**Background**

Laboratories that inspect composite and metal panels need ultrasonic C-scan images of whole parts under water. A builder of inspection equipment will supply them with an immersion C-scan gantry: a water tank with a five-axis scanner over it, which carries one probe. The builder's trade is welding, sheet metal and general machining. The pulser and the host computer stand beside the machine and are not part of this work.

**Goals**

- Take parts up to 1200 × 800 × 300 mm, lowered in by hoist, and up to 500 kg on the work table.
- Scan a field of at least 1500 × 1000 mm, with up to 100 mm of water between probe and part.
- Bring the probe face within 50 mm of the table, and lift it at least 50 mm out of the water for changing.
- Scan at 500 mm/s both ways and move vertically at 200 mm/s.
- Turn the probe ±180° about the vertical and tilt it at least ±90°, both at 90°/s.
- Carry 3 kg at the probe.
- Repeat a position at the probe within 0.2 mm.
- Filter the whole bath once an hour. The filter must open without draining the tank.

**Constraints**

- 20 machines a year.
- Bay of 3.2 × 2.4 m with the cabinet shut.
- At most 1500 kg dry, for the laboratory's lift truck.
- Supply 230 V, single phase, 16 A, about 3 kW.
- Probes have the waterproof UHF thread, 5/8-24.
- Tap water stays in the tank for months, and the air above it is damp.
- An emergency stop at two opposite corners. Nothing may drop when power fails.
- The shop's longest milling travel is 850 mm.

---

## What the part and the water ask for

The table top lies 250 mm above the floor. A 300 mm part and 100 mm of water path put the probe face at 650. The overflow holds the water at about 771, so the probe stays covered. For changing, the face must rise above 821, and it must also come down to 300. That is over 520 mm of stroke, and I give 600 between the limits.

Full, the machine weighs 1130 + 2140 + 500 = 3770 kg, or about 630 kg on each of six feet rated at 2000 kg.

The scan field begins 510 mm from the tank's near end, because the bridge parks there and the head hangs in front of it. A 1500 mm field, 35 mm to stop in, 80 mm for a level probe and 36 mm for the far wall then need about 2160 mm. The bay leaves 2790 once the cabinet and the suction pipe have their room. I take a frame of 2400 × 1800, with a rim that runs 60 mm past its far end.

## Choices that set the layout

| Question | Taken | Set aside | What decides |
|---|---|---|---|
| What carries the gantry | the tank's rim | legs of its own | 90 mm legs and 50 mm gaps widen 2111 to 2391, which leaves 9 mm in the bay |
| Straight X guides | aluminium modules on levelled pads | two granite beams, 2100 × 200 × 250 | 610 kg more makes 1740, over the 1500 limit |
| X drive | a screw on each rim | one screw | 1200 N × 0.88 m = 1056 N m of racking; a couple of 6.6 kN on blocks 160 apart |
| X screw lead | 50 mm | 25 mm | 25 needs 1200 rpm; a 2.1 m screw of 22 mm root whirls near 930 |
| Tilt reduction | at the probe | at the motor | see below |

One motor drives both X screws through a cross-shaft, so they stay in step with the power off. The shaft is a 25 × 3 tube, 1588 long. At rated force it carries 6 N m to the far side and twists 0.28°, which is 0.04 mm of travel.

## Straight guides from a short mill

A welded rim may be 3 mm out. Ten pads sit on it at 400 pitch, each under a levelling plate. Lift screws push on the pad while M8 screws pull, and 13.5 mm holes allow sideways adjustment.

The X and Y bodies are 2100 and 1560 long, beyond the 850 mm mill. Their rail seats, shoulders and end faces are cast in 1.5 mm of filled epoxy against a ground master. The Z body is 810 long and is milled.

## Bridge and Z

A flat 200 × 40 slotted beam ties the X saddles together. Five gussets on it hold the Y module on edge, so its 154 mm width resists sag. Z hangs in front, with its motor and screw bearings above the water.

## Five drives

Moving masses are estimates: 105 kg on X, 30 on Y and 13 on Z, with the payload.

| Axis | Needs | Rated output | Closest limit at peak |
|---|---|---|---|
| X | 375 N to stop in 35 mm | 2.39 N m × 5 × 2π/0.05 × 0.8 = 1200 N | screw coupling, 16 of 21 N m |
| Y | 107 N to stop in 35 mm | 2.39 × 2π/0.025 × 0.9 = 540 N | coupling, 7 of 21 N m |
| Z | 130 N to hold | 1.27 × 3 × 2π/0.016 × 0.835 = 1250 N | coupling, 10.5 of 11 N m |
| Swivel | under 1 N m to start a level tool | 0.64 × 90 × 0.35 = 20 N m | stage, 40 of 50 N m |
| Tilt | 3 kg × 9.81 × 0.08 m = 2.4 N m | 0.16 × 50 × 0.45 = 3.6 N m | gearbox, 7 of 8.3 N m |

The "needs" for X and Y leave out the rotating parts. The couplings are set against their continuous ratings; for short peaks they take twice as much. The guides are lightly loaded: the whole bridge weighs 1.03 kN, and one X block is rated at 17.8 kN. Z has a spring-applied brake, with keys in the screw's coupling; the motor's shaft is held in the reducer by a clamp alone. The swivel's worm locks itself. Tilt alone would let a heavy level tool swing down when the power goes, so its motor has a spring-applied brake as well: 2.4 N m at the probe is 0.05 N m at the motor, and the brake holds 0.16.

If a stop button cut the torque at once, X and Y would coast. The safety relay therefore has the drives brake first, which takes X and Y 0.14 s over 35 mm. The brakes of Z and tilt close at standstill, in about 0.1 s more, and the relay cuts the torque 0.5 s after the button.

## A probe on a long wet tube

The search tube is 32 × 3 stainless. Water drag at 500 mm/s is about 2.4 N, which bends its 625 mm overhang by less than 0.04 mm. A 3 kg tool is another matter: stopped from 500 mm/s in 15 mm, as Y can at rated force, which is 8.3 m/s², it swings the tip nearly 0.4 mm, so scan lines must run past the part before they turn.

The tilt motor sits dry on top of the tube and drives an 8 mm shaft, 624 long. With the reducer beside the motor, 2.4 N m would wind that shaft up by 2.7°. A 50:1 stage at the probe leaves the shaft a fiftieth of the torque. The tube floods, so the shaft, its couplings and the gearbox are stainless. With its brake the tilt motor is 115 long; nothing of the Z unit hangs over it or over its cables' loop.

## Tank and bath

The shell is 4 mm steel, lined with 1.5 mm stainless. Four bearers carry the floor, and the table's twelve feet stand over them. As a strip from base to rim, a wall sees 169 N m per metre, or 63 MPa. It may bow outward by up to 10 mm, most of all at the ends, which have no middle post.

The pump is rated at 6 m³/h for 2.14 m³ of water. A suction valve and a check union isolate the pump and filter on a full tank. A float switch stops the drives at 800, 37 below the swivel motor's lowest place.

## Materials and processes at twenty a year

| Pieces | Material | Process and what it asks |
|---|---|---|
| Frame | S235 tube | sawn, welded, painted; each closed tube vented |
| Shell, pads | S235 plate | laser-cut, welded |
| Liner, table | 304 | laser-cut; liner sheets cut to the shell as welded |
| Module bodies, covers, beam, shelves | 6063-T6 | extruded, so one section throughout; sawn, drilled |
| Saddles, end blocks, gussets, head plates and clamps | 6061-T6 | milled, mostly in two set-ups |
| Search tube, tilt shaft, tube foot, probe holder | 304 | sawn, turned or milled |
| Brackets, cable arms | S235 | laser-cut; the tow brackets and the 304 filter hanger bent once |
| Tube bush | acetal | turned |
| Cabinet | DC01, 1.5 mm | laser-cut, folded |
| Pipes | PVC | sawn, cemented |

Motors, reducers, screws, rails, bearings, chains, pump, filter and switchgear are bought.

## Cables that follow five axes

Thirteen leads ride the X chain, and eight go on through the Y chain. The head's five hang in an 850 mm free loop behind it, which takes the Z stroke and stays 200 above the water. The probe's lead winds 2¼ turns round the tube to allow for the swivel.

## Building and servicing

Weld, line and leak-test the tank. Fit the water loop and the table. Build each module on the bench. Set the near X module on its pads, fit the cross-shaft to it, slide the far module onto the shaft, and level and align the pair. Bolt on the bridge from above and square it there. Add Y, Z, head, chains and cabinet. Each screw coupling is reached through a window in its housing, and the table's feet are adjusted from above with a key.

## Check against the brief

| Target | Verdict |
|---|---|
| Part 1200 × 800 × 300, by hoist | met: about 1350 × 900 of table clear with the bridge parked |
| 500 kg on the table | to be tested: about 460 N a foot with the table's own weight, if evenly spread; for a part on few points, the bending of the 6 mm top is still to be worked out |
| Field 1500 × 1000 | met: 1730 × 1190 between limits |
| Within 50 of the table; 50 out of the water | met: 23 and about 100 |
| 500 and 200 mm/s | met: 600 rpm × 50 on X, with its motor at its full rated 3000 rpm; 1200 × 25 on Y; Z's motor allows 267 |
| ±180° and ±90° at 90°/s | met: ±180° and ±120°; motors at 1350 and 750 rpm |
| 3 kg at the probe | met with its centre up to 80 mm from the tilt axis: 2.4 of 3.6 N m |
| Repeat within 0.2 mm | not shown: a hard turn with 3 kg swings the tip by more, so the run-out that lets it settle must be worked out, then tested |
| Bath filtered hourly, filter opens on a full tank | flow to be tested with the filter fitted: 2.14 m³/h must pass, and the cartridge's rated flow is not yet known; isolation met |
| Bay 3.2 × 2.4 m | met: 2.81 × 2.11 |
| 1500 kg dry | met: about 1130 estimated, 810 of it tank and table |
| 230 V, 16 A, about 3 kW | to be tested: motors and pump total 2.7 kW of output, which with losses would draw over 3 kW if all ran at full load; the draw of the fastest scan must be worked out first |
| UHF probe thread | met: a bought adaptor in the probe holder |
| Months of tap water, damp air | to be tested: the wetted metal is stainless, and Z's rails and screw are black-chromed; those of X and Y are bare steel under covers, and need the same coating or proof that grease keeps the rust off |
| 850 mm of milling travel | met: the longest milled piece is 810 |
| Stops; no drop | two buttons: met, and the drives brake X and Y before their torque is cut. Z is held by its brake: 130 N is 0.11 N m at the motor, but the brake's own torque must still be had from the maker. Tilt's brake has 0.16 N m for a load of 0.05, and is to be tested |

These weak spots remain:

- The table's first 60 mm lies outside the scan field.
- A level probe passes the Z cover by 5 mm and the far wall by 9. A longer tool would strike them, so the control needs travel, swivel and tilt limits for each tool's length before release.
- At peak, the Z coupling runs close to its continuous rating.
- The long guides are only as true as the epoxy casting.

Release waits for the open points above and for one more test: cut the power with 3 kg held level, and see how far the tool sinks before tilt's brake closes.

design.py (build123d, millimetres) builds the pieces and their assembly, and ends with product, the parts list, where each made piece names the folder of its shop programs. Part 1 of 5:

FILE: design.py
"""Immersion ultrasonic C-scan gantry: a lined steel tank, three ball-screw axes, and a probe that swivels and tilts."""

import cmath
import math
from collections import defaultdict
from itertools import accumulate
from types import SimpleNamespace as Sizes

from build123d import *


X, Y, Z = Vector(1, 0, 0), Vector(0, 1, 0), Vector(0, 0, 1)

# ---- Metric fasteners (ISO 262, ISO 273, ISO 4762, ISO 4032)
PITCH = {3: 0.5, 4: 0.7, 5: 0.8, 6: 1, 8: 1.25, 12: 1.75, 20: 2.5}
CLEAR = {3: 3.4, 4: 4.5, 5: 5.5, 6: 6.6, 8: 9}
COUNTERBORE = {4: 8, 5: 9.5, 6: 11}
HEAD = {3: 5.5, 4: 7, 5: 8.5, 6: 10, 8: 13}
KEY = {3: 2.5, 4: 3, 5: 4, 6: 5, 8: 6}
NUT = {6: (10, 5.2), 12: (18, 10.8), 20: (30, 18)}

# ---- Tank. x runs from the cabinet end, y from the pump side
TANK_L, TANK_W, RIM_Z = 2400, 1800, 1000
FLOOR_GAP, BASE, TUBE_WALL = 80, 100, 4
BASE_Z = FLOOR_GAP + BASE
POST, RIM_H, RIM_OVER = 90, 60, 60
POST_H = RIM_Z - RIM_H - BASE_Z
POST_X = (POST / 2, TANK_L / 2, TANK_L - POST / 2)
BEARER_W, BEARER_X = 50, [TANK_L * k / 5 for k in range(1, 5)]
VENT_D = 4  # lets the air out of each closed tube as it is welded
SHELL_T, LINER_T = 4, 1.5
SHELL_L, SHELL_W = TANK_L + RIM_OVER - 2 * POST, TANK_W - 2 * POST  # the far wall stands against the end rim, clear of the head
LINER_L, LINER_W = SHELL_L - 2 * SHELL_T, SHELL_W - 2 * SHELL_T
SHELL_Z = BASE_Z + SHELL_T
LINER_Z = SHELL_Z + LINER_T
INSIDE, FAR_WALL = POST + SHELL_T + LINER_T, POST + SHELL_L
FAR_INSIDE = FAR_WALL - SHELL_T - LINER_T
RIVET_NUT = Sizes(d=9, length=14, thread=8)  # M6, in the 4 mm tube walls
CAP_EDGE = 10
FOOT_X = (75, TANK_L / 2, TANK_L - 75)
FOOT_PLATE = (90, 76, 20)
FOOT_D, FOOT_M, FOOT_H = 120, 20, 115

# ---- Pads and levelling plates under the X modules; y from the module's middle, outward negative
PAD_X = [300 + 400 * k for k in range(5)]
PAD_L, PAD_T, PAD_Y = 130, 12, (-103, 103)
LEVEL_GAP, FLOAT_HOLE, WASHER = 3, 13.5, (8.4, 23, 4)  # the gap and the wide holes take up the welded frame's 3 mm
LIFT_SCREWS, LIFT_L = [(0, y) for y in (-91, 91)], 25  # they push on the pad, and the screws on both sides of them pull
PAD_SCREWS = [(x, y) for x in (-45, 45) for y in (-91, 91)]
LEVEL_T, LEVEL_SCREWS = 20, [(-25, -50), (25, 50)]
JACK_W, JACK_H, JACK_SCREW, JACK_GAP, JACK_L = 15, 30, 45, 3, 16

# ---- Ball-screw modules. x runs from the drive end of the body, z up from its underside
RAIL_20 = Sizes(w=20, h=17.5, waist=14.6, m=5, hole=6, head=9.5, sink=8.5, top=30, gap=4.6, block_w=44, block_l=77.5, steel_l=50.5, holes=(36, 32), deep=6)
RAIL_15 = Sizes(w=15, h=15, waist=11, m=4, hole=4.5, head=7.5, sink=5.3, top=28, gap=4.3, block_w=34, block_l=61.4, steel_l=39.4, holes=(26, 26), deep=5)
RAIL_PITCH, RAIL_SHORT, RAIL_END = 60, 5, 30  # at the limits, no block's middle runs out past a rail's end screw
LEDGE, RELIEF = 3, 1  # the shoulder that each rail is pushed against; the hollow between the lands of the underside
WIDE = Sizes(
    half=77, wall=4, wall_top=62, floor=8, inner=39, seat=39, void=(43, 58, 10, 29), slot_z=20, rail=RAIL_20, rail_y=50, rail_screw=20, axis=40,
    ports=[(y, z) for y in (-65, 65) for z in (9, 31)], cover_half=69, cover_t=3, skirt=85, height=104, shoulder=60, crown=57,
    saddle_l=240, saddle_t=14, block_x=80, block_screw=12, block_sink=7, wing=15, wing_m=6, wing_x=105,
    screw_d=25, nut_d=47, nut_x=-18, nut_l=45, flange_d=74, flange_t=12, flat=56, nut_pcd=60, nut_angle=30, nut_m=6, nut_screws=(25, 25), nut_top=(5, 19, 29),
    bearing=(20, 42, 12), idle_bearing=(20, 42, 12), lock=(32, 10), drive_end=(17, 22), coupling=(40, 44), drive_t=32, idle_t=24,
    housing_l=71, housing_bore=44, housing_pcd=59, housing_angle=60, housing_screw=40, window=(44, 35), window_side=1,
    land=36, bed=1.5, pin=(65, 20), end_play=2.5, buffer_d=25, buffer_m=6, overrun=35,
)
NARROW = Sizes(
    half=54, wall=3, wall_top=43, floor=6, inner=25, seat=20, void=None, slot_z=10, rail=RAIL_15, rail_y=32.5, rail_screw=20, axis=27,
    ports=[(-40, 10), (40, 10)], cover_half=48, cover_t=3, skirt=60, height=75, shoulder=41, crown=37,
    saddle_l=180, saddle_t=10, block_x=59, block_screw=10, block_sink=4.5, wing=13, wing_m=5, wing_x=70,
    screw_d=16, nut_d=28, nut_x=-10, nut_l=35, flange_d=48, flange_t=10, flat=40, nut_pcd=38, nut_angle=45, nut_m=5, nut_screws=(20, 20), nut_top=(10, 20, 19),
    bearing=(12, 28, 8), idle_bearing=(10, 26, 8), lock=(20, 8), drive_end=(10, 15), coupling=(30, 32), drive_t=24, idle_t=20,
    housing_l=45, housing_bore=34, housing_pcd=49, housing_angle=52, housing_screw=30, window=(34, 27), window_side=-1,
    land=22, bed=0, pin=(30, 10), end_play=1, buffer_d=15, buffer_m=4, overrun=5,
)
for s in (WIDE, NARROW):
    s.deck = s.seat + s.rail.top  # the saddle's underside
    s.roof = s.height - s.cover_t
    s.table = s.height + 3  # the top of the saddle's wings
    s.saddle_half = s.half + 10
    s.wing_holes = [(x, y * (s.saddle_half - s.wing / 2)) for x in (-s.wing_x, s.wing_x) for y in (-1, 1)]
    s.dowels = [(x, s.saddle_half - s.wing / 2) for x in (20 - s.wing_x, s.wing_x - 20)]
    s.blocks = [(x, y) for y in (-s.rail_y, s.rail_y) for x in (-s.block_x, s.block_x)]
    s.block_holes = [(x + i * s.rail.holes[0] / 2, y + j * s.rail.holes[1] / 2) for x, y in s.blocks for i in (-1, 1) for j in (-1, 1)]
    s.nut_holes = [(i * s.nut_pcd / 2 * math.cos(math.radians(s.nut_angle)), s.axis + j * s.nut_pcd / 2 * math.sin(math.radians(s.nut_angle))) for i in (-1, 1) for j in (-1, 1)]
    s.nut_top_holes = [(x, y * s.nut_top[2]) for x in s.nut_top[:2] for y in (-1, 1)]
    s.housing_holes = [(i * s.housing_pcd / 2 * math.cos(math.radians(s.housing_angle)), s.axis + j * s.housing_pcd / 2 * math.sin(math.radians(s.housing_angle))) for i in (-1, 1) for j in (-1, 1)]
    s.pins = [(side * s.pin[0], s.pin[1]) for side in (-1, 1)]  # dowels that put the screw's bearings in line with the rails
    s.rail_edge = s.rail_y + s.rail.w / 2
    s.window_screws = [side * (s.window[1] / 2 + 4.5) for side in (-1, 1)]
    s.buffer_z = s.deck + s.saddle_t / 2
SHOULDER_X, SPIGOT_L, SPIGOT_PLAY, IDLE_GAP = -6, 2, 0.04, 2
DOWEL_D, DOWEL_HOLE, DOWEL_L, LONG_DOWEL_L, DOWEL_DEEP, LEAD_IN = 5, 4.98, 16, 28, 9, 0.5
BUFFER_L, LONG_BUFFER_L, BUFFER_STUD, DRAIN_D = 10, 50, 8, 4
GLIDE = Sizes(d=20, h=17.5, m=5, stud=8, x=-45)  # carries the long X cover, which would sag onto the saddle
COVER_SCREW_Y, PORT_GRIP = 25, 15
WINDOW_R, WINDOW_FLOOR, WINDOW_LAP, WINDOW_COVER_T = 7.5, 10, (3, 8.5), 1.5
SCREW_KEY, REDUCER_KEY = Sizes(w=3, length=10, proud=1.2), Sizes(w=5, length=11, proud=2)  # DIN 6885: the Z brake holds the head through them
SMALL_SLOT = Sizes(mouth=5.2, lip=1.5, width=9, deep=6)
SENSOR, FLAG, FLAG_SCREW = (18, 8.5), (40, 2), 12  # a limit trips one overrun before its buffer; at rated force X stops in 18, Y in 15 and Z in 2

# ---- Axes, as they stand
X_MODULE = Sizes(s=WIDE, length=2100, saddle=285, lead=50, far_buffer=LONG_BUFFER_L)
Y_MODULE = Sizes(s=WIDE, length=1560, saddle=730, lead=25, far_buffer=LONG_BUFFER_L)
Z_MODULE = Sizes(s=NARROW, length=810, saddle=120, lead=16, far_buffer=BUFFER_L)
for m in (X_MODULE, Y_MODULE, Z_MODULE):
    m.range = [BUFFER_L + m.s.saddle_l / 2 - m.saddle, m.length - m.far_buffer - m.s.saddle_l / 2 - m.saddle]
    m.limits = [m.saddle - m.s.block_x / 2 + end + way * (FLAG[0] / 2 - m.s.overrun) for end, way in zip(m.range, (-1, 1))]
    m.spans = (m.length - 2 * RAIL_END) // (2 * RAIL_PITCH)
    m.rail_holes = [m.length / 2 + RAIL_PITCH * k for k in range(-m.spans, m.spans + 1, 2)]  # the load is light: a screw in every second hole
X_START, X_LINE, X_Z = 115, 20, RIM_Z + PAD_T + LEVEL_GAP + LEVEL_T
X_SENSORS = ((278, 1975), [X_START + x for x in X_MODULE.limits])  # home and warning on the near module, the two limits on the far one
X_RATIO, Z_RATIO, SWIVEL_RATIO, TILT_RATIO = 5, 3, 90, 50

# ---- Servo motors and gearing, to the usual 80, 60 and 40 mm flanges
SERVO_750 = Sizes(flange=80, plate=8, body=85, cap=45, pilot=70, pcd=90, m=6, shaft=(19, 35), screw=20)
SERVO_400 = Sizes(flange=60, plate=7, body=100, cap=18, pilot=50, pcd=70, m=5, shaft=(14, 30), screw=16)
SERVO_200 = Sizes(flange=60, plate=7, body=55, cap=25, pilot=50, pcd=70, m=5, shaft=(14, 30), screw=16)
SERVO_100 = Sizes(flange=40, plate=5, body=97, cap=18, pilot=30, pcd=46, m=4, shaft=(8, 22), screw=12)
PILOT_H, MESH = 3, 0.3
X_REDUCER = Sizes(motor=SERVO_750, length=55, d=80, pilot=40, pcd=56, shaft=(16, 30))
Z_REDUCER = Sizes(motor=SERVO_400, length=48, d=60, pilot=40, pcd=52, shaft=(14, 28))
GEARBOX, GEARBOX_DISC, GEARBOX_STUB = 90, 8, (20, 85)
GEARBOX_X = X_START - WIDE.drive_t - WIDE.housing_l - GEARBOX / 2
CROSS_D, CROSS_COUPLING = 25, (42, 50)
CROSS_L = TANK_W - 2 * (X_LINE + GEARBOX_STUB[1] + 1)
ADAPTER_T, ADAPTER_SCREWS = 10, [(y, z) for y in (-43, 43) for z in (8, 60)]

# ---- Slotted aluminium profile, 8 mm slot
SLOT = Sizes(mouth=8.2, lip=2.5, width=16, wide_to=5.5, deep=9.5, core=6.8, skin=2.2)
BEAM_CELL, BEAM_CELLS, SHELF_CELL = 40, 5, 30

# ---- Bridge
PLATE_T = 12
BRIDGE_X = X_START + X_MODULE.saddle
BEAM_X, BEAM_L, BEAM_Z = 330, 1950, X_Z + WIDE.table + PLATE_T
BEAM_TOP, BEAM_END = BEAM_Z + BEAM_CELL, (TANK_W - BEAM_L) / 2
BEAM_SLOTS = [BEAM_X + BEAM_CELL * (k - 2) for k in range(BEAM_CELLS)]
BEAM_BOLTS = [(BEAM_X - BEAM_CELL / 2, y) for y in (-35, 35)]  # down a hollow of the beam; their washers bear on the wall that lies on the foot
BEAM_BOLT_HOLE, BEAM_ACCESS, BEAM_WASHER = 10.5, 17, (8.4, 16, 1.6)
BEAM_FRONT = BEAM_X + BEAM_CELLS * BEAM_CELL / 2  # a corner bracket on each foot holds this edge down
GUSSET_Y = [100 + 400 * k for k in range(5)]
GUSSET_X, GUSSET_Z = 335, BEAM_TOP + PLATE_T  # its square corner
GUSSET_L, GUSSET_H, GUSSET_T, GUSSET_TOP, GUSSET_TOE = 140, 172, 15, 55, 16
GUSSET_BACK_SCREWS, GUSSET_SOLE_SCREWS = (35, 135), (-100, -30)
UPRIGHT_W, UPRIGHT_T, SOLE_END, BESIDE = 60, 15, 47, 20
SOLE_SCREWS = [(x - GUSSET_X, y) for x in (BEAM_SLOTS[0], BEAM_SLOTS[3]) for y in (-BESIDE, BESIDE)]
Y_START, Y_X, Y_Z = 170, GUSSET_X + UPRIGHT_T, 1286
UPRIGHT_SCREWS = [(y, Y_Z - GUSSET_Z + z) for y in (-BESIDE, BESIDE) for z in (-WIDE.rail_y, WIDE.rail_y)]
END_UPRIGHT_SCREWS = [(y, Y_Z - GUSSET_Z) for y in (-BESIDE, BESIDE)]
INLINE_X = (242, 274)
Y_SHELF_X, Y_SHELF_Y, Y_SHELF_Z = 252, (-135, 1790), 1432
SHELF_POST = Sizes(x=(-39, -9), foot=100, arm=17, reach=-125, screws=(114, 156), corner=6)

# ---- Z unit and probe head
CARRIAGE_Y = Y_START + Y_MODULE.saddle
Z_X, Z_START = Y_X + WIDE.table + PLATE_T, 1688
Z_BACK_SCREWS = [(y, z) for y in (-38, 38) for z in (-60, 60)]
SLIDE_X, SLIDE_Z, SLIDE_T = Z_X + NARROW.table, Z_START - Z_MODULE.saddle, 10
STAGE_Z, STEADY_Z, STEADY_T, MOUNT_Z = 1427, 1565, 25, 1600
TUBE_X, HEAD_SHELF, SHELF_SCREW_Y = 630, (123, 100), 35  # the level probe passes the Z cover by 5, and the far wall by 9
TUBE_OUT = TUBE_X - SLIDE_X - SLIDE_T
STAGE = Sizes(side=90, h=48, table=(76, 8), bore=34, screws=37, worm=(42, 30), motor_y=-60, spigot=44)
HUB_Z = STAGE_Z + STAGE.h + STAGE.table[1]
HUB = Sizes(d=70, h=22, pcd=54, angles=(120, 180, 240), screw_x=25, seat=12, spigot=42, pin_in=13.5)
MOUNT = Sizes(d=84, h=30, socket=22, screw_x=28, seat=12)
SLIT = 2
BUSH = Sizes(d=40, flange=(58, 3), play=0.2, fit=0.05, screws=(-24.5, 24.5))
TUBE_D, TUBE_T, TILT_SHAFT_D, TILT_COUPLING = 32, 3, 8, (18, 24)
TILT_Z, MITRE, MITRE_TOP, MITRE_SCREW, MITRE_SEAT, MITRE_IN, MITRE_OUT = 938, 36, 24, 14, -9, 20, (10, 53)  # under water
WAVE_STAGE = Sizes(d=44, end=40, seal=42)  # the reduction is the last stage before the probe, so the long shaft carries a fiftieth of its torque
TUBE_FOOT = Sizes(d=48, t=8, neck=6, spigot=8, bore=21, play=0.3)
TUBE_Z = (TILT_Z + MITRE_TOP + TUBE_FOOT.t + TUBE_FOOT.neck, MOUNT_Z + MOUNT.socket)
TILT_SHAFT_Z = (TILT_Z + MITRE_TOP + MITRE_IN + 1, MOUNT_Z + MOUNT.h - SERVO_100.shaft[1] - 1)
KEY_HOLE = Sizes(d=5, x=6.5, z=TILT_SHAFT_Z[1] + 0.5 + TILT_COUPLING[1] / 3)  # for the key of the upper coupling
TUBE_SLOT, LEAD_SLOTS = (30, 10), (1385, 1523)  # where the probe's lead leaves and enters the tube, on a slant
DRAIN_SLOT_Z = 1000  # just above the foot: the tube fills as it dips and empties as it rises
HOLDER = Sizes(w=24, arm=(43, 53), top=14, drop=38, t=6, toe=-14, corner=4)
UHF_D, UHF_PITCH = 15.875, 1.058  # waterproof UHF connector, 5/8-24
PROBE_D, PROBE_L, SOCKET_H = 22, 32, 4
PROBE_Z = TILT_Z - HOLDER.drop - HOLDER.t - SOCKET_H - PROBE_L

# ---- The head's cables: an arm on the Z module and a mast on the slide, with a free bight between them behind the head
BUNDLE_D, CARRIER_T = 19, 5
CLIP = Sizes(w=14, band=1.5, foot=3, reach=18)
CLIP_RISE = BUNDLE_D / 2 + CLIP.band
CABLE_ARM = Sizes(half=15, near=-100, leg=(108, 132), drop=-100, screws=(-20, 20), clips=((-85, 0), (120, -85)))
CABLE_ARM_X, CABLE_ARM_Z = Z_X + NARROW.roof, Z_START + NARROW.drive_t + NARROW.housing_l / 2
MAST = Sizes(x=(10, 42), z=(1532, 1715), screws=(17, 31), clip=(27, 1700), plug=(27, 1550))
MAST_Y = HEAD_SHELF[1] / 2
BIGHT_Z = 1345  # where its turn begins; it sinks by half the stroke, and stays 200 above the water
LEAD_COIL = Sizes(r=30, turns=2.25, end=1543, sweep=33)  # the probe's lead winds round the tube: half a turn each way takes it from R25 to R39

# ---- Cable chains, their shelves and tow brackets
CHAIN = Sizes(pitch=46, w=75, h=35, side=8, bar=3, end=60, screws=(10, 32), pivot=14, horn=13, play=0.2)
X_SHELF_X, X_SHELF_Y, X_SHELF_Z = (5, 2375), -143, 830
ARM_W, ARM_L = 70, 186
X_CHAIN = Sizes(name="X", start=10, links=59, r=68, end=375, rise=229)
Y_CHAIN = Sizes(name="Y", start=-130, links=48, r=58, end=800, rise=146)
X_CHAIN_Y, SELF_CARRYING = X_SHELF_Y, 8
TOW_T, TOW_R = 6, 6
X_TOW = Sizes(x=(340, 425), top=1206, shelf=(340, 432), reach=-185, flare=(-25, -35))
X_TOW_Z = X_SHELF_Z + SHELF_CELL + X_CHAIN.rise
Y_TOW = Sizes(half=48, low=1515, screws=(1535, 1575), tip=(212, 795, 857), elbow=300, neck=30, tab=(315, 345, 743), clip=(331, 753), plug=(303, 818))
Y_TOW_Z = Y_SHELF_Z + SHELF_CELL + Y_CHAIN.rise
Y_TOW_EDGE = [(x - Z_X, y - CARRIAGE_Y) for x, y in (
    (Y_TOW.elbow, Y_TOW.tip[2]), (Y_TOW.tip[0], Y_TOW.tip[2]), Y_TOW.tip[:2], (Y_TOW.tab[0], Y_TOW.tip[1]), Y_TOW.tab[::2], Y_TOW.tab[1:], (Y_TOW.tab[1], Y_TOW.tip[1]))]
HEAD_PLUG = (18, 36, 24)

# ---- Die-cast corner brackets
BIG_CORNER = Sizes(leg=80, w=80, t=8, hole=55, across=(-20, 20))
SLIM_CORNER = Sizes(leg=80, w=28, t=8, hole=55, across=(0,))
SMALL_CORNER = Sizes(leg=30, w=28, t=5, hole=20, across=(0,))
SHELF_CORNER_Z = X_SHELF_Z - PLATE_T
LOW_CORNER_Z = (330, 290, 320)

# ---- Cabinet
CABINET_Y, CABINET_W, CABINET_Z, CABINET_H, CABINET_D = 950, 1000, 180, 760, 280
SHEET, SHEET_R, RETURN, DOOR_D = 1.5, 1.5, 22, 18
GASKET_T, DOOR_GAP, DOOR_IN = 4, 2.8, 5  # the door's edge lands on the flat of the returns and squeezes the foam by 30%
CABINET_RAIL_Z = (360, 880)
HANG_SCREWS = [(y, z + 15 - CABINET_Z) for y in (-455, 455) for z in CABINET_RAIL_Z]
SIDE_HOLES = {"reset": (-135, 614, 22.5), "isolator": (-137, 484, 22.5), "coax": [(-188, 149, 12.5), (-91, 149, 12.5)], "data": [(-190, 88, 24.5), (-92, 88, 24.5)]}
GLANDS = {"bundle": (-130, -430, 50), "pump": (-200, -340, 25)}
INLET = (-140, 130, 50.5)  # in the far side
LOCK_Z, LOCK_D = (40, CABINET_H - 40), 22
HINGE_Z, HINGE_OUT, HINGE_L, HINGE_PIN = (110, CABINET_H - 110), 6, 30, 6
PANEL, PANEL_T, PANEL_OFF = (840, 660), 6, 20
PANEL_POSTS = [(y, z) for y in (-395, 395) for z in (-310, 250)]
DRIVE, DRIVE_AT = (55, 170, 170), [(-300 + 90 * k, -130) for k in range(5)]
DRIVE_PLUGS = {"power": -65, "encoder": -25, "signal": 15, "mains": 55}
DIN_L, DIN_AT, DIN_SCREWS = 640, (0, 190), (-310, 310)
BOARD, BOARD_AT, BOARD_OFF = (140, 90, 1.6), (260, -130), 10
BOARD_HOLES = [(x, y) for x in (-65, 0, 65) for y in (-40, 40)]
BOARD_PLUGS = {"x near": (-46, -38), "x far": (-20, -38), "y": (20, -38), "z": (46, -38), "supply": (-52, 38), "brake": (-35, 38), "pump": (-17, 38), "host": (32, 36), "drives": (63, 0)}
DEVICES = {"Breaker": (36, 85, 70), "Mains filter": (60, 100, 70), "Contactor": (45, 80, 85), "Power supply": (40, 125, 115), "Safety relay": (45, 100, 115), "Terminals": (150, 55, 45)}
DEVICE_X = {"Breaker": [250], "Mains filter": [180], "Contactor": [105, 50], "Power supply": [-20], "Safety relay": [-75], "Terminals": [-190]}
DUCT, DUCT_AT, DUCT_SCREWS = (700, 40, 50), (0, 50), (-300, 300)

# ---- Earth studs, each with the way it points
STUD = Sizes(m=6, length=12, flange=(14, 2))
STUDS = {
    "tank": ((POST, 1550, 250), -X),
    "outside": ((-60, CABINET_Y + CABINET_W / 2, 400), Y),
    "inside": ((-60, CABINET_Y + CABINET_W / 2 - SHEET, 400), -Y),
    "door": ((SHEET - CABINET_D - DOOR_GAP - DOOR_D, 1380, 480), X),
}
BRIDGE_EARTH = (-45, -GUSSET_T / 2, 30)  # on the first gusset

# ---- Stop buttons
STOP_BOX, STOP_EAR = 68, 41
STOP_CORNER_Z, STOP_Y, STOP_ARM = 900, 1635, (1585, 1795)
FAR_STOP = (2365, 48)
SPARE_RAIL_X, SPARE_RAIL_Z, SPARE_SCREWS, SPARE_SEAT = (-125, 85), 905, (25, 65), 2

# ---- Water loop, in PVC pipe to EN ISO 1452
PIPE_32, PIPE_20 = Sizes(d=32, wall=2.4, hub=40, stop=17, socket=18, port=42), Sizes(d=20, wall=2, hub=26, stop=11, socket=16, port=27)
PIPE_Y, RISER_X, RETURN_Z, VALVE_Z, TEE_Z, RUN_Z, JET_X = -60, 190, 290, 435, 538, 603, 130
UNION_X, FILTER_X, OUTLET_X, SUCTION_Z = (930, 1517, 2007), 1207, 1622, 385
END_X, INTAKE, SUCTION_VALVE_Y = 2433, (303, 296), 212
OVERFLOW = (600, 785)  # in the back wall; it keeps the water 50 below the head's lowest place
FLOAT_AT, FLOAT_SWITCH = (200, 800), Sizes(port=16, arm=70)  # in the back wall; it stops the drives with the water 37 below the swivel motor's lowest place
DRAIN, DRAIN_Z, DRAIN_VALVE_Y = (210, 243), 48, -62
PORT_OUT, UNION_STOP, VALVE_STOP, TEE_STOP, FILTER_STOP = 9, 9, 37, 11, 50
PUMP_Z, PUMP_SEAT, PUMP_OUTLET_Z, PUMP_INLET_X = 278, 170, 480, 1892
ADAPTOR = Sizes(d=33.25, pitch=2.309, thread=18, hub=12)  # G1, ISO 228
PUMP_CORNER_X, PUMP_PLATE, PUMP_SCREWS = 1560, (1505, 1650, -122, -2), [(1615, -105), (1615, -15)]
FILTER_TOP, HANGER = 630, Sizes(w=50, t=3, r=3, top=732, reach=85, screws=(675, 715), head=15)

# ---- Spiral wraps round the cables: up the tank's corner, up the bridge's end, and from the Y chain toward the head
TANK_WRAP = Sizes(d=41, band=30, side=X, ends=(-Z, (0.05, -0.15, 1)), straight=(1, 0), way=[(-130, 520, 146), (-128, 490, 92), (-118, 425, 74), (-96, 310, 85), (-65, 160, 190), (-62, 0, 422), (-75, -90, 651), (-68, -122, 800)])
BRIDGE_WRAP = Sizes(d=27, band=16, side=Y, ends=(-X, Z), straight=(0, 1), way=[(295, -145, 1120), (250, -152, 1137), (220, -160, 1185), (212, -165, 1260), (220, -170, 1345), (228, -172, 1400)])
HEAD_WRAP = Sizes(d=BUNDLE_D, band=14, side=Z, ends=(X, Y), straight=(1, 1), way=[
    (Y_TOW.clip[0] + 11, Y_TOW.clip[1] - CLIP.reach, Y_TOW_Z + CLIP_RISE), (420, 731, 1640), (505, 733, 1688),
    (CABLE_ARM_X + CARRIER_T + CLIP_RISE, CARRIAGE_Y + CABLE_ARM.clips[0][0] - 11, CABLE_ARM_Z - CLIP.reach)])
WRAP_T, WRAP_GRIP, WRAP_CLIP = 1.5, 22, Sizes(screw=(222, -120), w=14, t=3)

# ---- Table for the work
TABLE, TABLE_AT, TABLE_HOLE, TABLE_PITCH = (1500, 900, 6), (TANK_L / 2, TANK_W / 2, 244), 50, 150
TABLE_FEET = [(x - TABLE_AT[0], y) for x in BEARER_X for y in (-420, 0, 420)]  # over the bearers, and out at the edges
TABLE_FOOT_D, TABLE_FOOT_H, TABLE_BOSS, FOOT_CUP = 60, 52, (25, 25), (70, 4, 10)
SAMPLE = (600, 450, 10)


# ======== Features that many pieces share ========

hole_table = []  # every drilled hole of the piece last built, for its programs


def block(x0, x1, y0, y1, z0, z1, mode=Mode.ADD):
    with Locations(((x0 + x1) / 2, (y0 + y1) / 2, (z0 + z1) / 2)):
        Box(abs(x1 - x0), abs(y1 - y0), abs(z1 - z0), mode=mode)


def rounds(points, way, d, length, mode=Mode.ADD):
    """Cylinders that start at the points and run along way."""
    with Locations(*[Plane(tuple(p), z_dir=way).location for p in points]):
        Cylinder(d / 2, length, align=(Align.CENTER, Align.CENTER, Align.MIN), mode=mode)


def rod(way, d, start, end, centre=(0, 0, 0), mode=Mode.ADD):
    rounds([Vector(centre) + way * start], way, d, end - start, mode)


def bore(way, d, start, end, centre=(0, 0, 0)):
    rod(way, d, start, end, centre, Mode.SUBTRACT)


def drilled(points, way, d, depth, **more):
    rounds(points, way, d, depth, Mode.SUBTRACT)
    if more.get("bored") or more.get("reamed"):
        with Locations(*[Plane(tuple(p), z_dir=way).location for p in points]):
            Cone(d / 2 + LEAD_IN, d / 2, LEAD_IN, align=(Align.CENTER, Align.CENTER, Align.MIN), mode=Mode.SUBTRACT)
    if more.get("reamed") and not (more.get("through") or more.get("to_floor")):
        rounds(points, way, d - 0.2, depth + 1, Mode.SUBTRACT)
    hole_table.extend(dict(at=tuple(Vector(p)), way=tuple(way), d=d, depth=depth, **more) for p in points)


def tapped(points, way, m, depth, through=False, pitch=None):
    """A blind thread's core hole goes three pitches deeper."""
    pitch = pitch or PITCH[m]
    drilled(points, way, m, depth, pitch=pitch, through=through)
    if not through:
        rounds(points, way, m - pitch, depth + 3 * pitch, Mode.SUBTRACT)


def cleared(points, way, m, depth, sink=0):
    """Clearance holes for cap screws, counterbored by sink."""
    drilled(points, way, CLEAR[m], depth, through=True)
    if sink:
        drilled(points, way, COUNTERBORE[m], sink, flat=True)


def square(pcd, z=0):
    """Four holes at the corners of a flange."""
    return [(i * pcd / 8**0.5, j * pcd / 8**0.5, z) for i in (-1, 1) for j in (-1, 1)]


def prism(plane, points, amount, both=False, mode=Mode.ADD):
    with BuildSketch(plane) as outline:
        Polygon(*points, align=None)
    extrude(outline.sketch, amount=amount, dir=plane.z_dir, both=both, mode=mode)


def turned(points):
    """A body of revolution about z, from (radius, z)."""
    with BuildSketch(Plane.XZ) as half:
        Polygon(*points, align=None)
    revolve(half.sketch, Axis.Z)


def bend(centre, out, up, along, t, r):
    """A quarter turn of sheet about the line from centre along `along`: it leaves a flat by `out` and rises by `up`."""
    plane = Plane(tuple(centre), x_dir=out, z_dir=out.cross(-up))
    with BuildSketch(plane) as ring:
        Circle(r + t)
        Circle(r, mode=Mode.SUBTRACT)
        Rectangle(r + t, r + t, align=Align.MIN, mode=Mode.INTERSECT)
    extrude(ring.sketch, amount=along.length, dir=along.normalized())


def mirrored(half):
    """A whole outline from its half on the positive side."""
    return [*half, *[(-u, v) for u, v in reversed(half)]]


# ======== Tank ========


def steel_tube(w, h, length, mitred=False):
    """Cold-formed hollow section along x, about its middle; mitres leave the -y side long."""
    with BuildSketch(Plane.YZ) as section:
        RectangleRounded(w, h, 2 * TUBE_WALL)
        RectangleRounded(w - 2 * TUBE_WALL, h - 2 * TUBE_WALL, TUBE_WALL, mode=Mode.SUBTRACT)
    extrude(section.sketch, amount=length / 2, both=True)
    if mitred:
        for end in (-1, 1):
            split(bisect_by=Plane((end * length / 2, -w / 2, 0), z_dir=(-end, -1, 0)))
    drilled([(length / 4, 0, -h / 2)], Z, VENT_D, TUBE_WALL, through=True)


def base_side():
    steel_tube(BASE, BASE, TANK_L, mitred=True)
    drilled([(x - TANK_L / 2, 0, -BASE / 2) for x in FOOT_X], Z, FOOT_M + 2, TUBE_WALL, through=True)


def make_front_base():
    with BuildPart() as tube:
        base_side()
        height = PUMP_SEAT - PLATE_T - BIG_CORNER.hole - FLOOR_GAP - BASE / 2
        drilled([(PUMP_CORNER_X + a - TANK_L / 2, -BASE / 2, height) for a in BIG_CORNER.across], Y, RIVET_NUT.d, TUBE_WALL, through=True)
    return tube.part


def make_back_base():
    with BuildPart() as tube:
        base_side()
    return tube.part


def make_end_base():
    with BuildPart() as tube:
        steel_tube(BASE, BASE, TANK_W, mitred=True)
    return tube.part


def make_bearer():
    with BuildPart() as tube:
        steel_tube(BEARER_W, BASE, TANK_W - 2 * BASE)
    return tube.part


def make_front_rim():
    with BuildPart() as tube:
        steel_tube(POST, RIM_H, TANK_L + RIM_OVER, mitred=True)
        tapped([(FAR_STOP[0] - (TANK_L + RIM_OVER) / 2 + e, FAR_STOP[1] - POST / 2, RIM_H / 2) for e in (-STOP_EAR, STOP_EAR)], -Z, 4, TUBE_WALL, through=True)
    return tube.part


def make_back_rim():
    with BuildPart() as tube:
        steel_tube(POST, RIM_H, TANK_L + RIM_OVER, mitred=True)
    return tube.part


def make_end_rim():
    with BuildPart() as tube:
        steel_tube(POST, RIM_H, TANK_W, mitred=True)
    return tube.part


def post(**faces):
    """An upright on z = 0, with holes for rivet nuts (across, height above the floor) in its faces front, back and end."""
    with BuildSketch() as section:
        RectangleRounded(POST, POST, 2 * TUBE_WALL)
        RectangleRounded(POST - 2 * TUBE_WALL, POST - 2 * TUBE_WALL, TUBE_WALL, mode=Mode.SUBTRACT)
    extrude(section.sketch, amount=POST_H)
    drilled([(POST / 2, 0, POST_H - 30)], -X, VENT_D, TUBE_WALL, through=True)
    for face, spots in faces.items():
        inward, across = {"front": (Y, X), "back": (-Y, X), "end": (X, Y)}[face]
        drilled([across * a + Z * (z - BASE_Z) - inward * (POST / 2) for a, z in spots], inward, RIVET_NUT.d, TUBE_WALL, through=True)


def corner_holes(*tops):
    return [(a, top - BIG_CORNER.hole) for top in tops for a in BIG_CORNER.across]


RAIL_CORNER_HOLES = [((SHELF_CELL - POST) / 2, z - SHELF_CELL - SLIM_CORNER.hole) for z in CABINET_RAIL_Z]


def make_near_post():
    with BuildPart() as upright:
        post(front=corner_holes(SHELF_CORNER_Z, LOW_CORNER_Z[0]), back=RAIL_CORNER_HOLES)
    return upright.part


def make_middle_post():
    with BuildPart() as upright:
        post(front=corner_holes(SHELF_CORNER_Z, LOW_CORNER_Z[1]) + [(FILTER_X - POST_X[1], z) for z in HANGER.screws])
    return upright.part


def make_far_post():
    with BuildPart() as upright:
        post(front=corner_holes(SHELF_CORNER_Z, LOW_CORNER_Z[2]))
    return upright.part


def make_stop_post():
    with BuildPart() as upright:
        post(front=RAIL_CORNER_HOLES, end=corner_holes(STOP_CORNER_Z), back=[(x - POST / 2, SPARE_RAIL_Z) for x in SPARE_SCREWS])
    return upright.part


def make_plain_post():
    with BuildPart() as upright:
        post()
    return upright.part


def panel(length, width, t, ports=()):
    """A flat sheet from its corner, with holes (x, y, pipe) for tank connectors; the shell's holes are the wider, so that the liner's may stray."""
    block(0, length, 0, width, 0, t)
    for x, y, pipe in ports:
        drilled([(x, y, t)], -Z, pipe.port + (1 if t == LINER_T else 4), t, through=True)


def return_ports(x0, z0):
    return [(RISER_X - x0, RETURN_Z - z0, PIPE_32), (JET_X - x0, TEE_Z - z0, PIPE_20)]


def back_ports(x0, z0):
    return [(OVERFLOW[0] - x0, OVERFLOW[1] - z0, PIPE_32), (FLOAT_AT[0] - x0, FLOAT_AT[1] - z0, FLOAT_SWITCH)]


def make_floor():
    with BuildPart() as sheet:
        panel(SHELL_L, SHELL_W, SHELL_T, [(DRAIN[0] - POST, DRAIN[1] - POST, PIPE_32)])
    return sheet.part


def make_front_wall():
    with BuildPart() as sheet:
        panel(SHELL_L, RIM_Z - SHELL_Z, SHELL_T, return_ports(POST, SHELL_Z))
    return sheet.part


def make_back_wall():
    with BuildPart() as sheet:
        panel(SHELL_L, RIM_Z - SHELL_Z, SHELL_T, back_ports(POST, SHELL_Z))
    return sheet.part


def make_near_wall():
    with BuildPart() as sheet:
        panel(LINER_W, RIM_Z - SHELL_Z, SHELL_T)
    return sheet.part


def make_far_wall():
    with BuildPart() as sheet:
        panel(LINER_W, RIM_Z - SHELL_Z, SHELL_T, [(INTAKE[0] - POST - SHELL_T, INTAKE[1] - SHELL_Z, PIPE_32)])
    return sheet.part


def make_floor_liner():
    with BuildPart() as sheet:
        panel(LINER_L, LINER_W, LINER_T, [(DRAIN[0] - POST - SHELL_T, DRAIN[1] - POST - SHELL_T, PIPE_32)])
    return sheet.part


def make_front_liner():
    with BuildPart() as sheet:
        panel(LINER_L, RIM_Z - LINER_Z, LINER_T, return_ports(POST + SHELL_T, LINER_Z))
    return sheet.part


def make_back_liner():
    with BuildPart() as sheet:
        panel(LINER_L, RIM_Z - LINER_Z, LINER_T, back_ports(POST + SHELL_T, LINER_Z))
    return sheet.part


def make_near_liner():
    with BuildPart() as sheet:
        panel(TANK_W - 2 * INSIDE, RIM_Z - LINER_Z, LINER_T)
    return sheet.part


def make_far_liner():
    with BuildPart() as sheet:
        panel(TANK_W - 2 * INSIDE, RIM_Z - LINER_Z, LINER_T, [(INTAKE[0] - INSIDE, INTAKE[1] - LINER_Z, PIPE_32)])
    return sheet.part


def end_capping(outer, inner, legs):
    """A stainless U on the rim across one end, about the tank's middle line."""
    edge, water = TANK_W / 2 - CAP_EDGE, TANK_W / 2 - INSIDE
    prism(Plane.XY, [(x, y) for y, x in mirrored([(edge, outer), (edge, legs), (water, legs), (water, inner)])], LINER_T)


def make_near_capping():
    with BuildPart() as sheet:
        end_capping(CAP_EDGE, INSIDE, PAD_X[0] - PAD_L / 2)
    return sheet.part


def make_far_capping():
    with BuildPart() as sheet:
        end_capping(RIM_OVER - CAP_EDGE, FAR_INSIDE - TANK_L, PAD_X[-1] + PAD_L / 2 - TANK_L)
        cleared([(FAR_STOP[0] - TANK_L + e, FAR_STOP[1] - TANK_W / 2, LINER_T) for e in (-STOP_EAR, STOP_EAR)], -Z, 4, LINER_T)
    return sheet.part


def make_side_capping():
    with BuildPart() as sheet:
        panel(PAD_X[1] - PAD_X[0] - PAD_L, INSIDE - CAP_EDGE, LINER_T)
    return sheet.part


def make_foot_plate():
    with BuildPart() as plate:
        Box(*FOOT_PLATE, align=(Align.CENTER, Align.CENTER, Align.MIN))
        tapped([(0, 0, FOOT_PLATE[2])], -Z, FOOT_M, FOOT_PLATE[2], through=True)
    return plate.part


def make_pad():
    with BuildPart() as plate:
        block(-PAD_L / 2, PAD_L / 2, *PAD_Y, 0, PAD_T)
        tapped([(x, y, PAD_T) for x, y in PAD_SCREWS], -Z, 8, PAD_T, through=True)
    return plate.part


def make_table():
    with BuildPart() as plate:
        with BuildSketch():
            RectangleRounded(*TABLE[:2], 20)
            with GridLocations(TABLE_PITCH, TABLE_PITCH, 10, 6):
                Circle(TABLE_HOLE / 2, mode=Mode.SUBTRACT)
        extrude(amount=TABLE[2])
        drilled([(x, y, TABLE[2]) for x, y in TABLE_FEET], -Z, 13.5, TABLE[2], through=True)  # a key reaches each foot from above
    return plate.part


def make_table_boss():
    d, h = TABLE_BOSS
    with BuildPart() as boss:
        rod(Z, d, 0, h)
        tapped([(0, 0, h)], -Z, 12, h, through=True)
    return boss.part


def make_foot_cup():  # two of them keep the table in its place
    d, wall, h = FOOT_CUP
    with BuildPart() as cup:
        rod(Z, d, 0, h)
        bore(Z, d - 2 * wall, 0, h)
    return cup.part


# ======== Linear modules ========

JACK_Y, JACK_Z = PAD_Y[0] - JACK_GAP - JACK_W / 2, -LEVEL_GAP - PAD_T / 2


def make_levelling_plate():
    with BuildPart() as plate:
        block(-PAD_L / 2, PAD_L / 2, JACK_Y - JACK_W / 2, PAD_Y[1], -LEVEL_T, 0)
        drilled([(x, y, 0) for x, y in PAD_SCREWS], -Z, FLOAT_HOLE, LEVEL_T, through=True)
        cleared([(x, y, -LEVEL_T) for x, y in LEVEL_SCREWS], Z, 6, LEVEL_T, sink=10)
        tapped([(x, JACK_Y, 0) for x in (-JACK_SCREW, JACK_SCREW)], -Z, 6, LEVEL_T, through=True)
        tapped([(x, y, 0) for x, y in LIFT_SCREWS], -Z, 8, LEVEL_T, through=True)
    return plate.part


def make_guide_block():
    """Its set screw bears on the pad's edge and sets the module's line."""
    with BuildPart() as bar:
        Box(PAD_L, JACK_W, JACK_H, align=(Align.CENTER, Align.CENTER, Align.MAX))
        cleared([(x, 0, 0) for x in (-JACK_SCREW, JACK_SCREW)], -Z, 6, JACK_H)
        tapped([(0, -JACK_W / 2, JACK_Z)], Y, 6, JACK_W, through=True)
    return bar.part


def body_section(s, bed):
    """A channel with a sensor slot in each side; its seats and shoulders stand back from the rails by bed."""
    t, edge, level = SMALL_SLOT, s.rail_edge + bed, s.seat - bed
    slot = [(s.half, -t.mouth / 2), (s.half - t.lip, -t.mouth / 2), (s.half - t.lip, -t.width / 2), (s.half - t.deep, -t.width / 2)]
    slot = [(y, s.slot_z + z) for y, z in slot] + [(y, s.slot_z - z) for y, z in reversed(slot)]
    seat = [(s.half - s.wall, s.seat + LEDGE), (edge, s.seat + LEDGE), (edge, level), (s.inner, level)]
    return mirrored([(s.land, RELIEF), (s.land, 0), (s.half, 0), *slot, (s.half, s.wall_top), (s.half - s.wall, s.wall_top), *seat, (s.inner, s.floor)])


def body_voids(m):
    for side in (-1, 1) if m.s.void else ():
        block(0, m.length, side * m.s.void[0], side * m.s.void[1], *m.s.void[2:], Mode.SUBTRACT)


def module_body(m, feet):
    """The extruded channel; the short one's lands, rail seats, shoulders and ends are milled. feet: tapped holes underneath."""
    s, level = m.s, m.s.seat - m.s.bed
    prism(Plane.YZ.offset(s.bed), body_section(s, s.bed), m.length - 2 * s.bed)
    body_voids(m)
    tapped([(x, y, level) for x in m.rail_holes for y in (-s.rail_y, s.rail_y)], -Z, s.rail.m, level - s.void[3] if s.void else 12, through=bool(s.void))
    tapped([(x, y, 0) for x, y in feet], Z, 6, s.void[2] if s.void else 13, through=bool(s.void))
    for x, way in ((s.bed, X), (m.length - s.bed, -X)):
        tapped([(x, y, z) for y, z in s.ports], way, 6, 17)
        drilled([(x, y, z) for y, z in s.pins], way, DOWEL_HOLE, DOWEL_DEEP + 1, reamed=True, to_floor=True)


def make_bed(m):
    """Both rail seats, their shoulders and the two end faces of a long body, true to 0.02."""
    s = m.s
    # The X and Y bodies are longer than the mill's travel: these faces are cast on in filled epoxy against one ground master, with the body bolted flat
    with BuildPart() as bed:
        for x in (0, m.length - s.bed):
            prism(Plane.YZ.offset(x), body_section(s, 0), s.bed)
        for side in (-1, 1):
            block(0, m.length, side * s.inner, side * s.rail_edge, s.seat - s.bed, s.seat)
            block(0, m.length, side * s.rail_edge, side * (s.rail_edge + s.bed), s.seat - s.bed, s.seat + LEDGE)
        body_voids(m)
        cut([(x, y, s.seat) for x in m.rail_holes for y in (-s.rail_y, s.rail_y)], -Z, CLEAR[s.rail.m], s.bed)
        cut([(0, y, z) for y, z in s.ports], X, CLEAR[6], m.length)
        cut([(0, y, z) for y, z in s.pins], X, DOWEL_D + 2 * LEAD_IN, m.length)
    return bed.part


def make_x_body():
    with BuildPart() as body:
        module_body(X_MODULE, [(pad - X_START + x, y) for pad in PAD_X for x, y in LEVEL_SCREWS])
    return body.part


def make_y_body():
    with BuildPart() as body:
        module_body(Y_MODULE, [(gusset - Y_START + y, GUSSET_Z + z - Y_Z) for gusset in GUSSET_Y[1:] for y, z in UPRIGHT_SCREWS])
    return body.part


def make_z_body():
    with BuildPart() as body:
        module_body(Z_MODULE, [(Z_START - Y_Z - z, y) for y, z in Z_BACK_SCREWS] + [(Z_START - z, y) for z in Y_TOW.screws for y, _ in Z_BACK_SCREWS[::2]])
    return body.part


def cover_screws(m):
    return [(x, y, m.s.height) for x in (-m.s.drive_t / 2, m.length + m.s.idle_t / 2) for y in (-COVER_SCREW_Y, COVER_SCREW_Y)]


def module_cover(m):
    s = m.s
    half = [(s.cover_half - s.cover_t, s.roof), (s.cover_half - s.cover_t, s.skirt), (s.cover_half, s.skirt), (s.cover_half, s.height - 2), (s.cover_half - 2, s.height)]
    prism(Plane.YZ.offset(-s.drive_t), mirrored(half), s.drive_t + m.length + s.idle_t)
    cleared(cover_screws(m), -Z, 4, s.cover_t)


def make_x_cover():
    with BuildPart() as cover:
        module_cover(X_MODULE)
    return cover.part


def make_y_cover():
    with BuildPart() as cover:
        module_cover(Y_MODULE)
    return cover.part


def make_z_cover():
    with BuildPart() as cover:
        module_cover(Z_MODULE)
    return cover.part


def flag_screws(s, side):
    return [(x - s.block_x / 2, side * s.saddle_half, s.buffer_z) for x in (-FLAG_SCREW, FLAG_SCREW)]


def saddle(s):
    """Passes under the cover; its wings rise on both sides of it."""
    top = s.deck + s.saddle_t
    block(-s.saddle_l / 2, s.saddle_l / 2, -s.saddle_half, s.saddle_half, s.deck, s.table)
    block(-s.saddle_l / 2, s.saddle_l / 2, s.wing - s.saddle_half, s.saddle_half - s.wing, top, s.table, Mode.SUBTRACT)
    cleared([(x, y, top) for x, y in s.block_holes], -Z, s.rail.m, s.saddle_t, sink=s.block_sink)
    cleared([(x, y, top) for x, y in s.nut_top_holes], -Z, s.nut_m, s.saddle_t)
    tapped([(x, y, s.table) for x, y in s.wing_holes], -Z, s.wing_m, 14)
    drilled([(x, y, s.table) for x, y in s.dowels], -Z, DOWEL_HOLE, DOWEL_DEEP, reamed=True)
    for side in (-1, 1):
        tapped(flag_screws(s, side), Y * -side, 3, 7)


def make_wide_saddle():
    with BuildPart() as part:
        saddle(WIDE)
        tapped([(GLIDE.x, 0, WIDE.deck + WIDE.saddle_t)], -Z, GLIDE.m, WIDE.saddle_t, through=True)
    return part.part


def make_narrow_saddle():
    with BuildPart() as part:
        saddle(NARROW)
    return part.part


def nut_block(s):
    block(s.nut_x, s.nut_x + s.nut_l, -s.flange_d / 2, s.flange_d / 2, s.axis - s.flat / 2, s.deck)
    drilled([(s.nut_x, 0, s.axis)], X, s.nut_d + 0.1, s.nut_l, through=True, bored=True)
    tapped([(s.nut_x, y, z) for y, z in s.nut_holes], X, s.nut_m, s.nut_screws[0] - s.flange_t + 2)
    tapped([(x, y, s.deck) for x, y in s.nut_top_holes], -Z, s.nut_m, s.nut_screws[1] - s.saddle_t + 2)


def make_wide_nut_block():
    with BuildPart() as part:
        nut_block(WIDE)
    return part.part


def make_narrow_nut_block():
    with BuildPart() as part:
        nut_block(NARROW)
    return part.part


def end_block(s, inner, outer):
    """Closes the body at x = inner and carries the cover and a buffer."""
    way = X if inner > outer else -X
    prism(Plane.YZ.offset(min(inner, outer)), mirrored([(s.half, 0), (s.half, s.shoulder), (s.crown, s.roof)]), abs(outer - inner))
    cleared([(outer, y, z) for y, z in s.ports], way, 6, abs(outer - inner), sink=abs(outer - inner) - PORT_GRIP if abs(outer - inner) > 21 else 0)
    tapped([((inner + outer) / 2, y, s.roof) for y in (-COVER_SCREW_Y, COVER_SCREW_Y)], -Z, 4, 9)
    tapped([(inner, 0, s.buffer_z)], -way, s.buffer_m, BUFFER_STUD + 2)
    drilled([(outer, y, z) for y, z in s.pins], way, DOWEL_HOLE, abs(outer - inner), through=True, reamed=True)


def drive_block(s):
    end_block(s, 0, -s.drive_t)
    drilled([(-s.drive_t, 0, s.axis)], X, s.bearing[1] - 5, s.drive_t, through=True, milled=True)
    drilled([(-s.drive_t, 0, s.axis)], X, s.bearing[1], s.drive_t + SHOULDER_X, bored=True)  # H7, for the bearing pair
    tapped([(-s.drive_t, y, z) for y, z in s.housing_holes], X, 5, 11)


def idle_block(s):
    end_block(s, 0, s.idle_t)
    drilled([(0, 0, s.axis)], X, s.idle_bearing[1] - 5, s.idle_t - 4, milled=True)
    drilled([(0, 0, s.axis)], X, s.idle_bearing[1], IDLE_GAP + s.idle_bearing[2] + s.end_play, bored=True)  # H7: the floating bearing slides in it


def make_wide_drive_block():
    with BuildPart() as part:
        drive_block(WIDE)
    return part.part


def make_narrow_drive_block():
    with BuildPart() as part:
        drive_block(NARROW)
    return part.part


def make_wide_idle_block():
    with BuildPart() as part:
        idle_block(WIDE)
    return part.part


def make_narrow_idle_block():
    with BuildPart() as part:
        idle_block(NARROW)
        drilled([(NARROW.idle_t, 0, NARROW.axis)], -X, DRAIN_D, 4, through=True)  # it hangs lowest, and lets condensate out of the bearing's pocket
    return part.part


def coupling_x(s):
    return journal_end(s) - s.drive_end[1] - 2


def window_centre(s):
    return Vector(coupling_x(s), s.window_side * (SERVO_750.flange / 2 if s is WIDE else s.half), s.axis)


def housing(s, half, height):
    """Surrounds the coupling; its spigot clamps the outer rings of the fixed bearings."""
    outer, centre = -s.drive_t - s.housing_l, (0, 0, s.axis)
    block(outer, -s.drive_t, -half, half, 0, height)
    rod(X, s.bearing[1] - SPIGOT_PLAY, -s.drive_t, -s.drive_t + SPIGOT_L, centre)  # shimmed at assembly to nip the pair by 0.03
    drilled([(outer, 0, s.axis)], X, s.housing_bore, s.housing_l - 6, milled=True)
    drilled([(-s.drive_t + SPIGOT_L, 0, s.axis)], -X, s.bearing[1] - 5, 6 + SPIGOT_L, through=True, milled=True)
    grip = s.housing_screw - 9
    drilled([(outer, y, z) for y, z in s.housing_holes], X, COUNTERBORE[5], s.housing_l - grip, flat=True)
    cleared([(-s.drive_t, y, z) for y, z in s.housing_holes], -X, 5, grip)
    inward = Y * -s.window_side
    with BuildSketch(Plane(window_centre(s), x_dir=X, z_dir=inward)) as window:  # a straight key reaches both screws of the coupling
        RectangleRounded(*s.window, WINDOW_R)
    extrude(window.sketch, amount=half - WINDOW_FLOOR, mode=Mode.SUBTRACT)
    tapped([window_centre(s) + Z * z for z in s.window_screws], inward, 3, 7)


def make_wide_housing():
    s, motor = WIDE, SERVO_750
    with BuildPart() as part:
        housing(s, motor.flange / 2, motor.flange)
        outer = -s.drive_t - s.housing_l
        drilled([(outer, 0, s.axis)], X, motor.pilot + 0.04, PILOT_H + 1, bored=True)  # pilot of an 80 mm servo flange
        tapped([(outer, y, s.axis + z) for y, z, _ in square(motor.pcd)], X, motor.m, 14)
        tapped([(GUSSET_Y[0] - Y_START + y, 0, 0) for y, _ in END_UPRIGHT_SCREWS], Z, 6, 12)
    return part.part


def make_narrow_housing():
    s = NARROW
    with BuildPart() as part:
        housing(s, s.half, s.roof)
        tapped([(-s.drive_t - s.housing_l, y, z) for y, z in ADAPTER_SCREWS], X, 5, 12)
        tapped([(Z_START - CABLE_ARM_Z, y, s.roof) for y in CABLE_ARM.screws], -Z, 5, 9)
    return part.part

def make_reducer_plate():
    s = NARROW
    with BuildPart() as plate:
        block(-ADAPTER_T, 0, -s.half, s.half, 0, s.roof)
        drilled([(-ADAPTER_T, 0, s.axis)], X, Z_REDUCER.pilot + 0.04, ADAPTER_T, through=True, bored=True)
        cleared([(-ADAPTER_T, y, z) for y, z in ADAPTER_SCREWS], X, 5, ADAPTER_T)
        cleared([(0, y, s.axis + z) for y, z, _ in square(Z_REDUCER.pcd)], -X, 4, ADAPTER_T, sink=5)
    return plate.part


def window_cover(s):
    slab(*[size + 2 * lap for size, lap in zip(s.window, WINDOW_LAP)], 2, 0, WINDOW_COVER_T)
    cleared([(0, y, WINDOW_COVER_T) for y in s.window_screws], -Z, 3, WINDOW_COVER_T)


def make_window_cover():
    with BuildPart() as cover:
        window_cover(WIDE)
    return cover.part


def make_narrow_window_cover():
    with BuildPart() as cover:
        window_cover(NARROW)
    return cover.part


def make_flag():
    """Hangs from the saddle past the sensors' faces."""
    with BuildPart() as flag:
        with BuildSketch():
            with Locations((0, -16)):
                RectangleRounded(FLAG[0], 44, 2)
        extrude(amount=FLAG[1])
        cleared([(x, 0, FLAG[1]) for x in (-FLAG_SCREW, FLAG_SCREW)], -Z, 3, FLAG[1])
    return flag.part


def make_cross_shaft():
    with BuildPart() as shaft:
        Cylinder(CROSS_D / 2, CROSS_L)
        Cylinder(CROSS_D / 2 - 3, CROSS_L, mode=Mode.SUBTRACT)
    return shaft.part


# ======== Slotted profiles and the bridge ========


def slotted(cell, cells, length):
    """One row of cells, wide along y, from x = 0."""
    t, face = SLOT, cell / 2
    groove = mirrored([(t.mouth / 2, 0), (t.mouth / 2, t.lip), (t.width / 2, t.lip), (t.width / 2, t.wide_to), (t.mouth / 2, t.deep)])
    neck, belly = face - t.width / 2 - t.skin, face - 6
    void = mirrored([(neck, t.skin - face), (neck, 6.5 - face), (belly, 10.7 - face), (belly, face - 10.7), (neck, face - 6.5), (neck, face - t.skin)])
    middles = [cell * (k - (cells - 1) / 2) for k in range(cells)]
    mouths = [Location((y, -side * face), 0 if side > 0 else 180) for y in middles for side in (-1, 1)]
    mouths += [Location((-side * cells * face, 0), -90 * side) for side in (-1, 1)]
    with BuildSketch(Plane.YZ) as section:
        RectangleRounded(cell * cells, cell, 2)
        with Locations(*mouths):
            Polygon(*groove, align=None, mode=Mode.SUBTRACT)
        with Locations(*[(y + face, 0) for y in middles[:-1]]):
            Polygon(*void, align=None, mode=Mode.SUBTRACT)
        with Locations(*[(y, 0) for y in middles]):
            Circle(t.core / 2, mode=Mode.SUBTRACT)
    extrude(section.sketch, amount=length)


BEAM_END_SCREWS = BEAM_SLOTS[:2] + BEAM_SLOTS[3:]


def make_beam():
    with BuildPart() as beam:
        slotted(BEAM_CELL, BEAM_CELLS, BEAM_L)
        for way, d in ((-Z, BEAM_ACCESS), (Z, BEAM_BOLT_HOLE)):
            drilled([Vector(line + y - BEAM_END, BEAM_X - x, 0) - way * (BEAM_CELL / 2) for line in (X_LINE, TANK_W - X_LINE) for x, y in BEAM_BOLTS], way, d, SLOT.skin, through=True)
        tapped([(0, BEAM_X - x, 0) for x in BEAM_END_SCREWS], X, 8, 18)
    return beam.part


def make_beam_cap():
    with BuildPart() as cap:
        with BuildSketch():
            RectangleRounded(X_TOW.x[0] - 1 - BEAM_SLOTS[0] + BEAM_CELL / 2, BEAM_CELL, 2, align=(Align.MIN, Align.CENTER))
        extrude(amount=TOW_T)
        cleared([(x - BEAM_SLOTS[0] + BEAM_CELL / 2, 0, TOW_T) for x in BEAM_END_SCREWS[:2]], -Z, 8, TOW_T)
    return cap.part


def make_x_shelf():
    with BuildPart() as shelf:
        slotted(SHELF_CELL, 3, X_SHELF_X[1] - X_SHELF_X[0])
    return shelf.part


def make_y_shelf():
    with BuildPart() as shelf:
        slotted(SHELF_CELL, 3, Y_SHELF_Y[1] - Y_SHELF_Y[0])
    return shelf.part


def make_cabinet_rail():
    with BuildPart() as rail:
        slotted(SHELF_CELL, 2, SHELL_W - 2 * RAIL_SHORT)
    return rail.part


def make_accessory_rail():
    with BuildPart() as rail:
        slotted(SHELF_CELL, 2, SPARE_RAIL_X[1] - SPARE_RAIL_X[0])
        cleared([(x - SPARE_RAIL_X[0], 0, SHELF_CELL / 2) for x in SPARE_SCREWS], -Z, 6, SHELF_CELL, sink=SHELF_CELL - SPARE_SEAT)  # the heads bear on the wall that lies on the post
    return rail.part


def table_plate():
    """Covers the wings of a wide saddle."""
    block(-WIDE.saddle_l / 2, WIDE.saddle_l / 2, -WIDE.saddle_half, WIDE.saddle_half, 0, PLATE_T)
    cleared([(x, y, PLATE_T) for x, y in WIDE.wing_holes], -Z, 6, PLATE_T, sink=6.5)
    drilled([(x, y, 0) for x, y in WIDE.dowels], Z, DOWEL_D + 0.1, PLATE_T, through=True)


def make_bridge_foot():
    with BuildPart() as plate:
        table_plate()
        tapped([(x - BRIDGE_X, y, PLATE_T) for x, y in BEAM_BOLTS], -Z, 8, PLATE_T, through=True)
        tapped([(BEAM_FRONT + SMALL_CORNER.hole - BRIDGE_X, 0, PLATE_T)], -Z, 6, PLATE_T, through=True)
    return plate.part


def make_carriage_plate():
    with BuildPart() as plate:
        table_plate()
        cleared([(y, z, 0) for y, z in Z_BACK_SCREWS], Z, 6, PLATE_T, sink=7)
    return plate.part


def gusset():
    outline = [(-GUSSET_L, 0), (0, 0), (0, GUSSET_H), (-GUSSET_TOP, GUSSET_H), (-GUSSET_L, GUSSET_TOE)]
    prism(Plane.XZ, outline, GUSSET_T / 2, both=True)
    tapped([(0, 0, z) for z in GUSSET_BACK_SCREWS], -X, 6, 14)
    tapped([(x, 0, 0) for x in GUSSET_SOLE_SCREWS], Z, 6, 13)


def make_gusset():
    with BuildPart() as plate:
        gusset()
    return plate.part


def make_end_gusset():
    with BuildPart() as plate:
        gusset()
        tapped([(sum(SHELF_POST.x) / 2, -GUSSET_T / 2, z) for z in SHELF_POST.screws], Y, 6, GUSSET_T, through=True)
        tapped([BRIDGE_EARTH], Y, STUD.m, GUSSET_T, through=True)
    return plate.part


TOE_SCREW_X = BEAM_SLOTS[0] - BEAM_CELL / 2 - SMALL_CORNER.hole - GUSSET_X


def make_gusset_sole():
    with BuildPart() as plate:
        block(-GUSSET_L, SOLE_END, -UPRIGHT_W / 2, UPRIGHT_W / 2, -PLATE_T, 0)
        cleared([(x, y, 0) for x, y in SOLE_SCREWS], -Z, 6, PLATE_T, sink=7)
        cleared([(x, 0, -PLATE_T) for x in GUSSET_SOLE_SCREWS], Z, 6, PLATE_T, sink=7)
        tapped([(TOE_SCREW_X, 0, 0)], -Z, 6, PLATE_T, through=True)
    return plate.part


def upright(screws):
    block(0, UPRIGHT_T, -UPRIGHT_W / 2, UPRIGHT_W / 2, 0, GUSSET_H)
    cleared([(UPRIGHT_T, 0, z) for z in GUSSET_BACK_SCREWS], -X, 6, UPRIGHT_T, sink=7)
    cleared([(UPRIGHT_T, y, z) for y, z in screws], -X, 6, UPRIGHT_T)


def make_upright():
    with BuildPart() as plate:
        upright(UPRIGHT_SCREWS)
    return plate.part


def make_housing_upright():
    with BuildPart() as plate:
        upright(END_UPRIGHT_SCREWS)
    return plate.part


SHELF_POST_SCREWS = [Y_SHELF_X - GUSSET_X + k * SHELF_CELL for k in (-1, 1)]
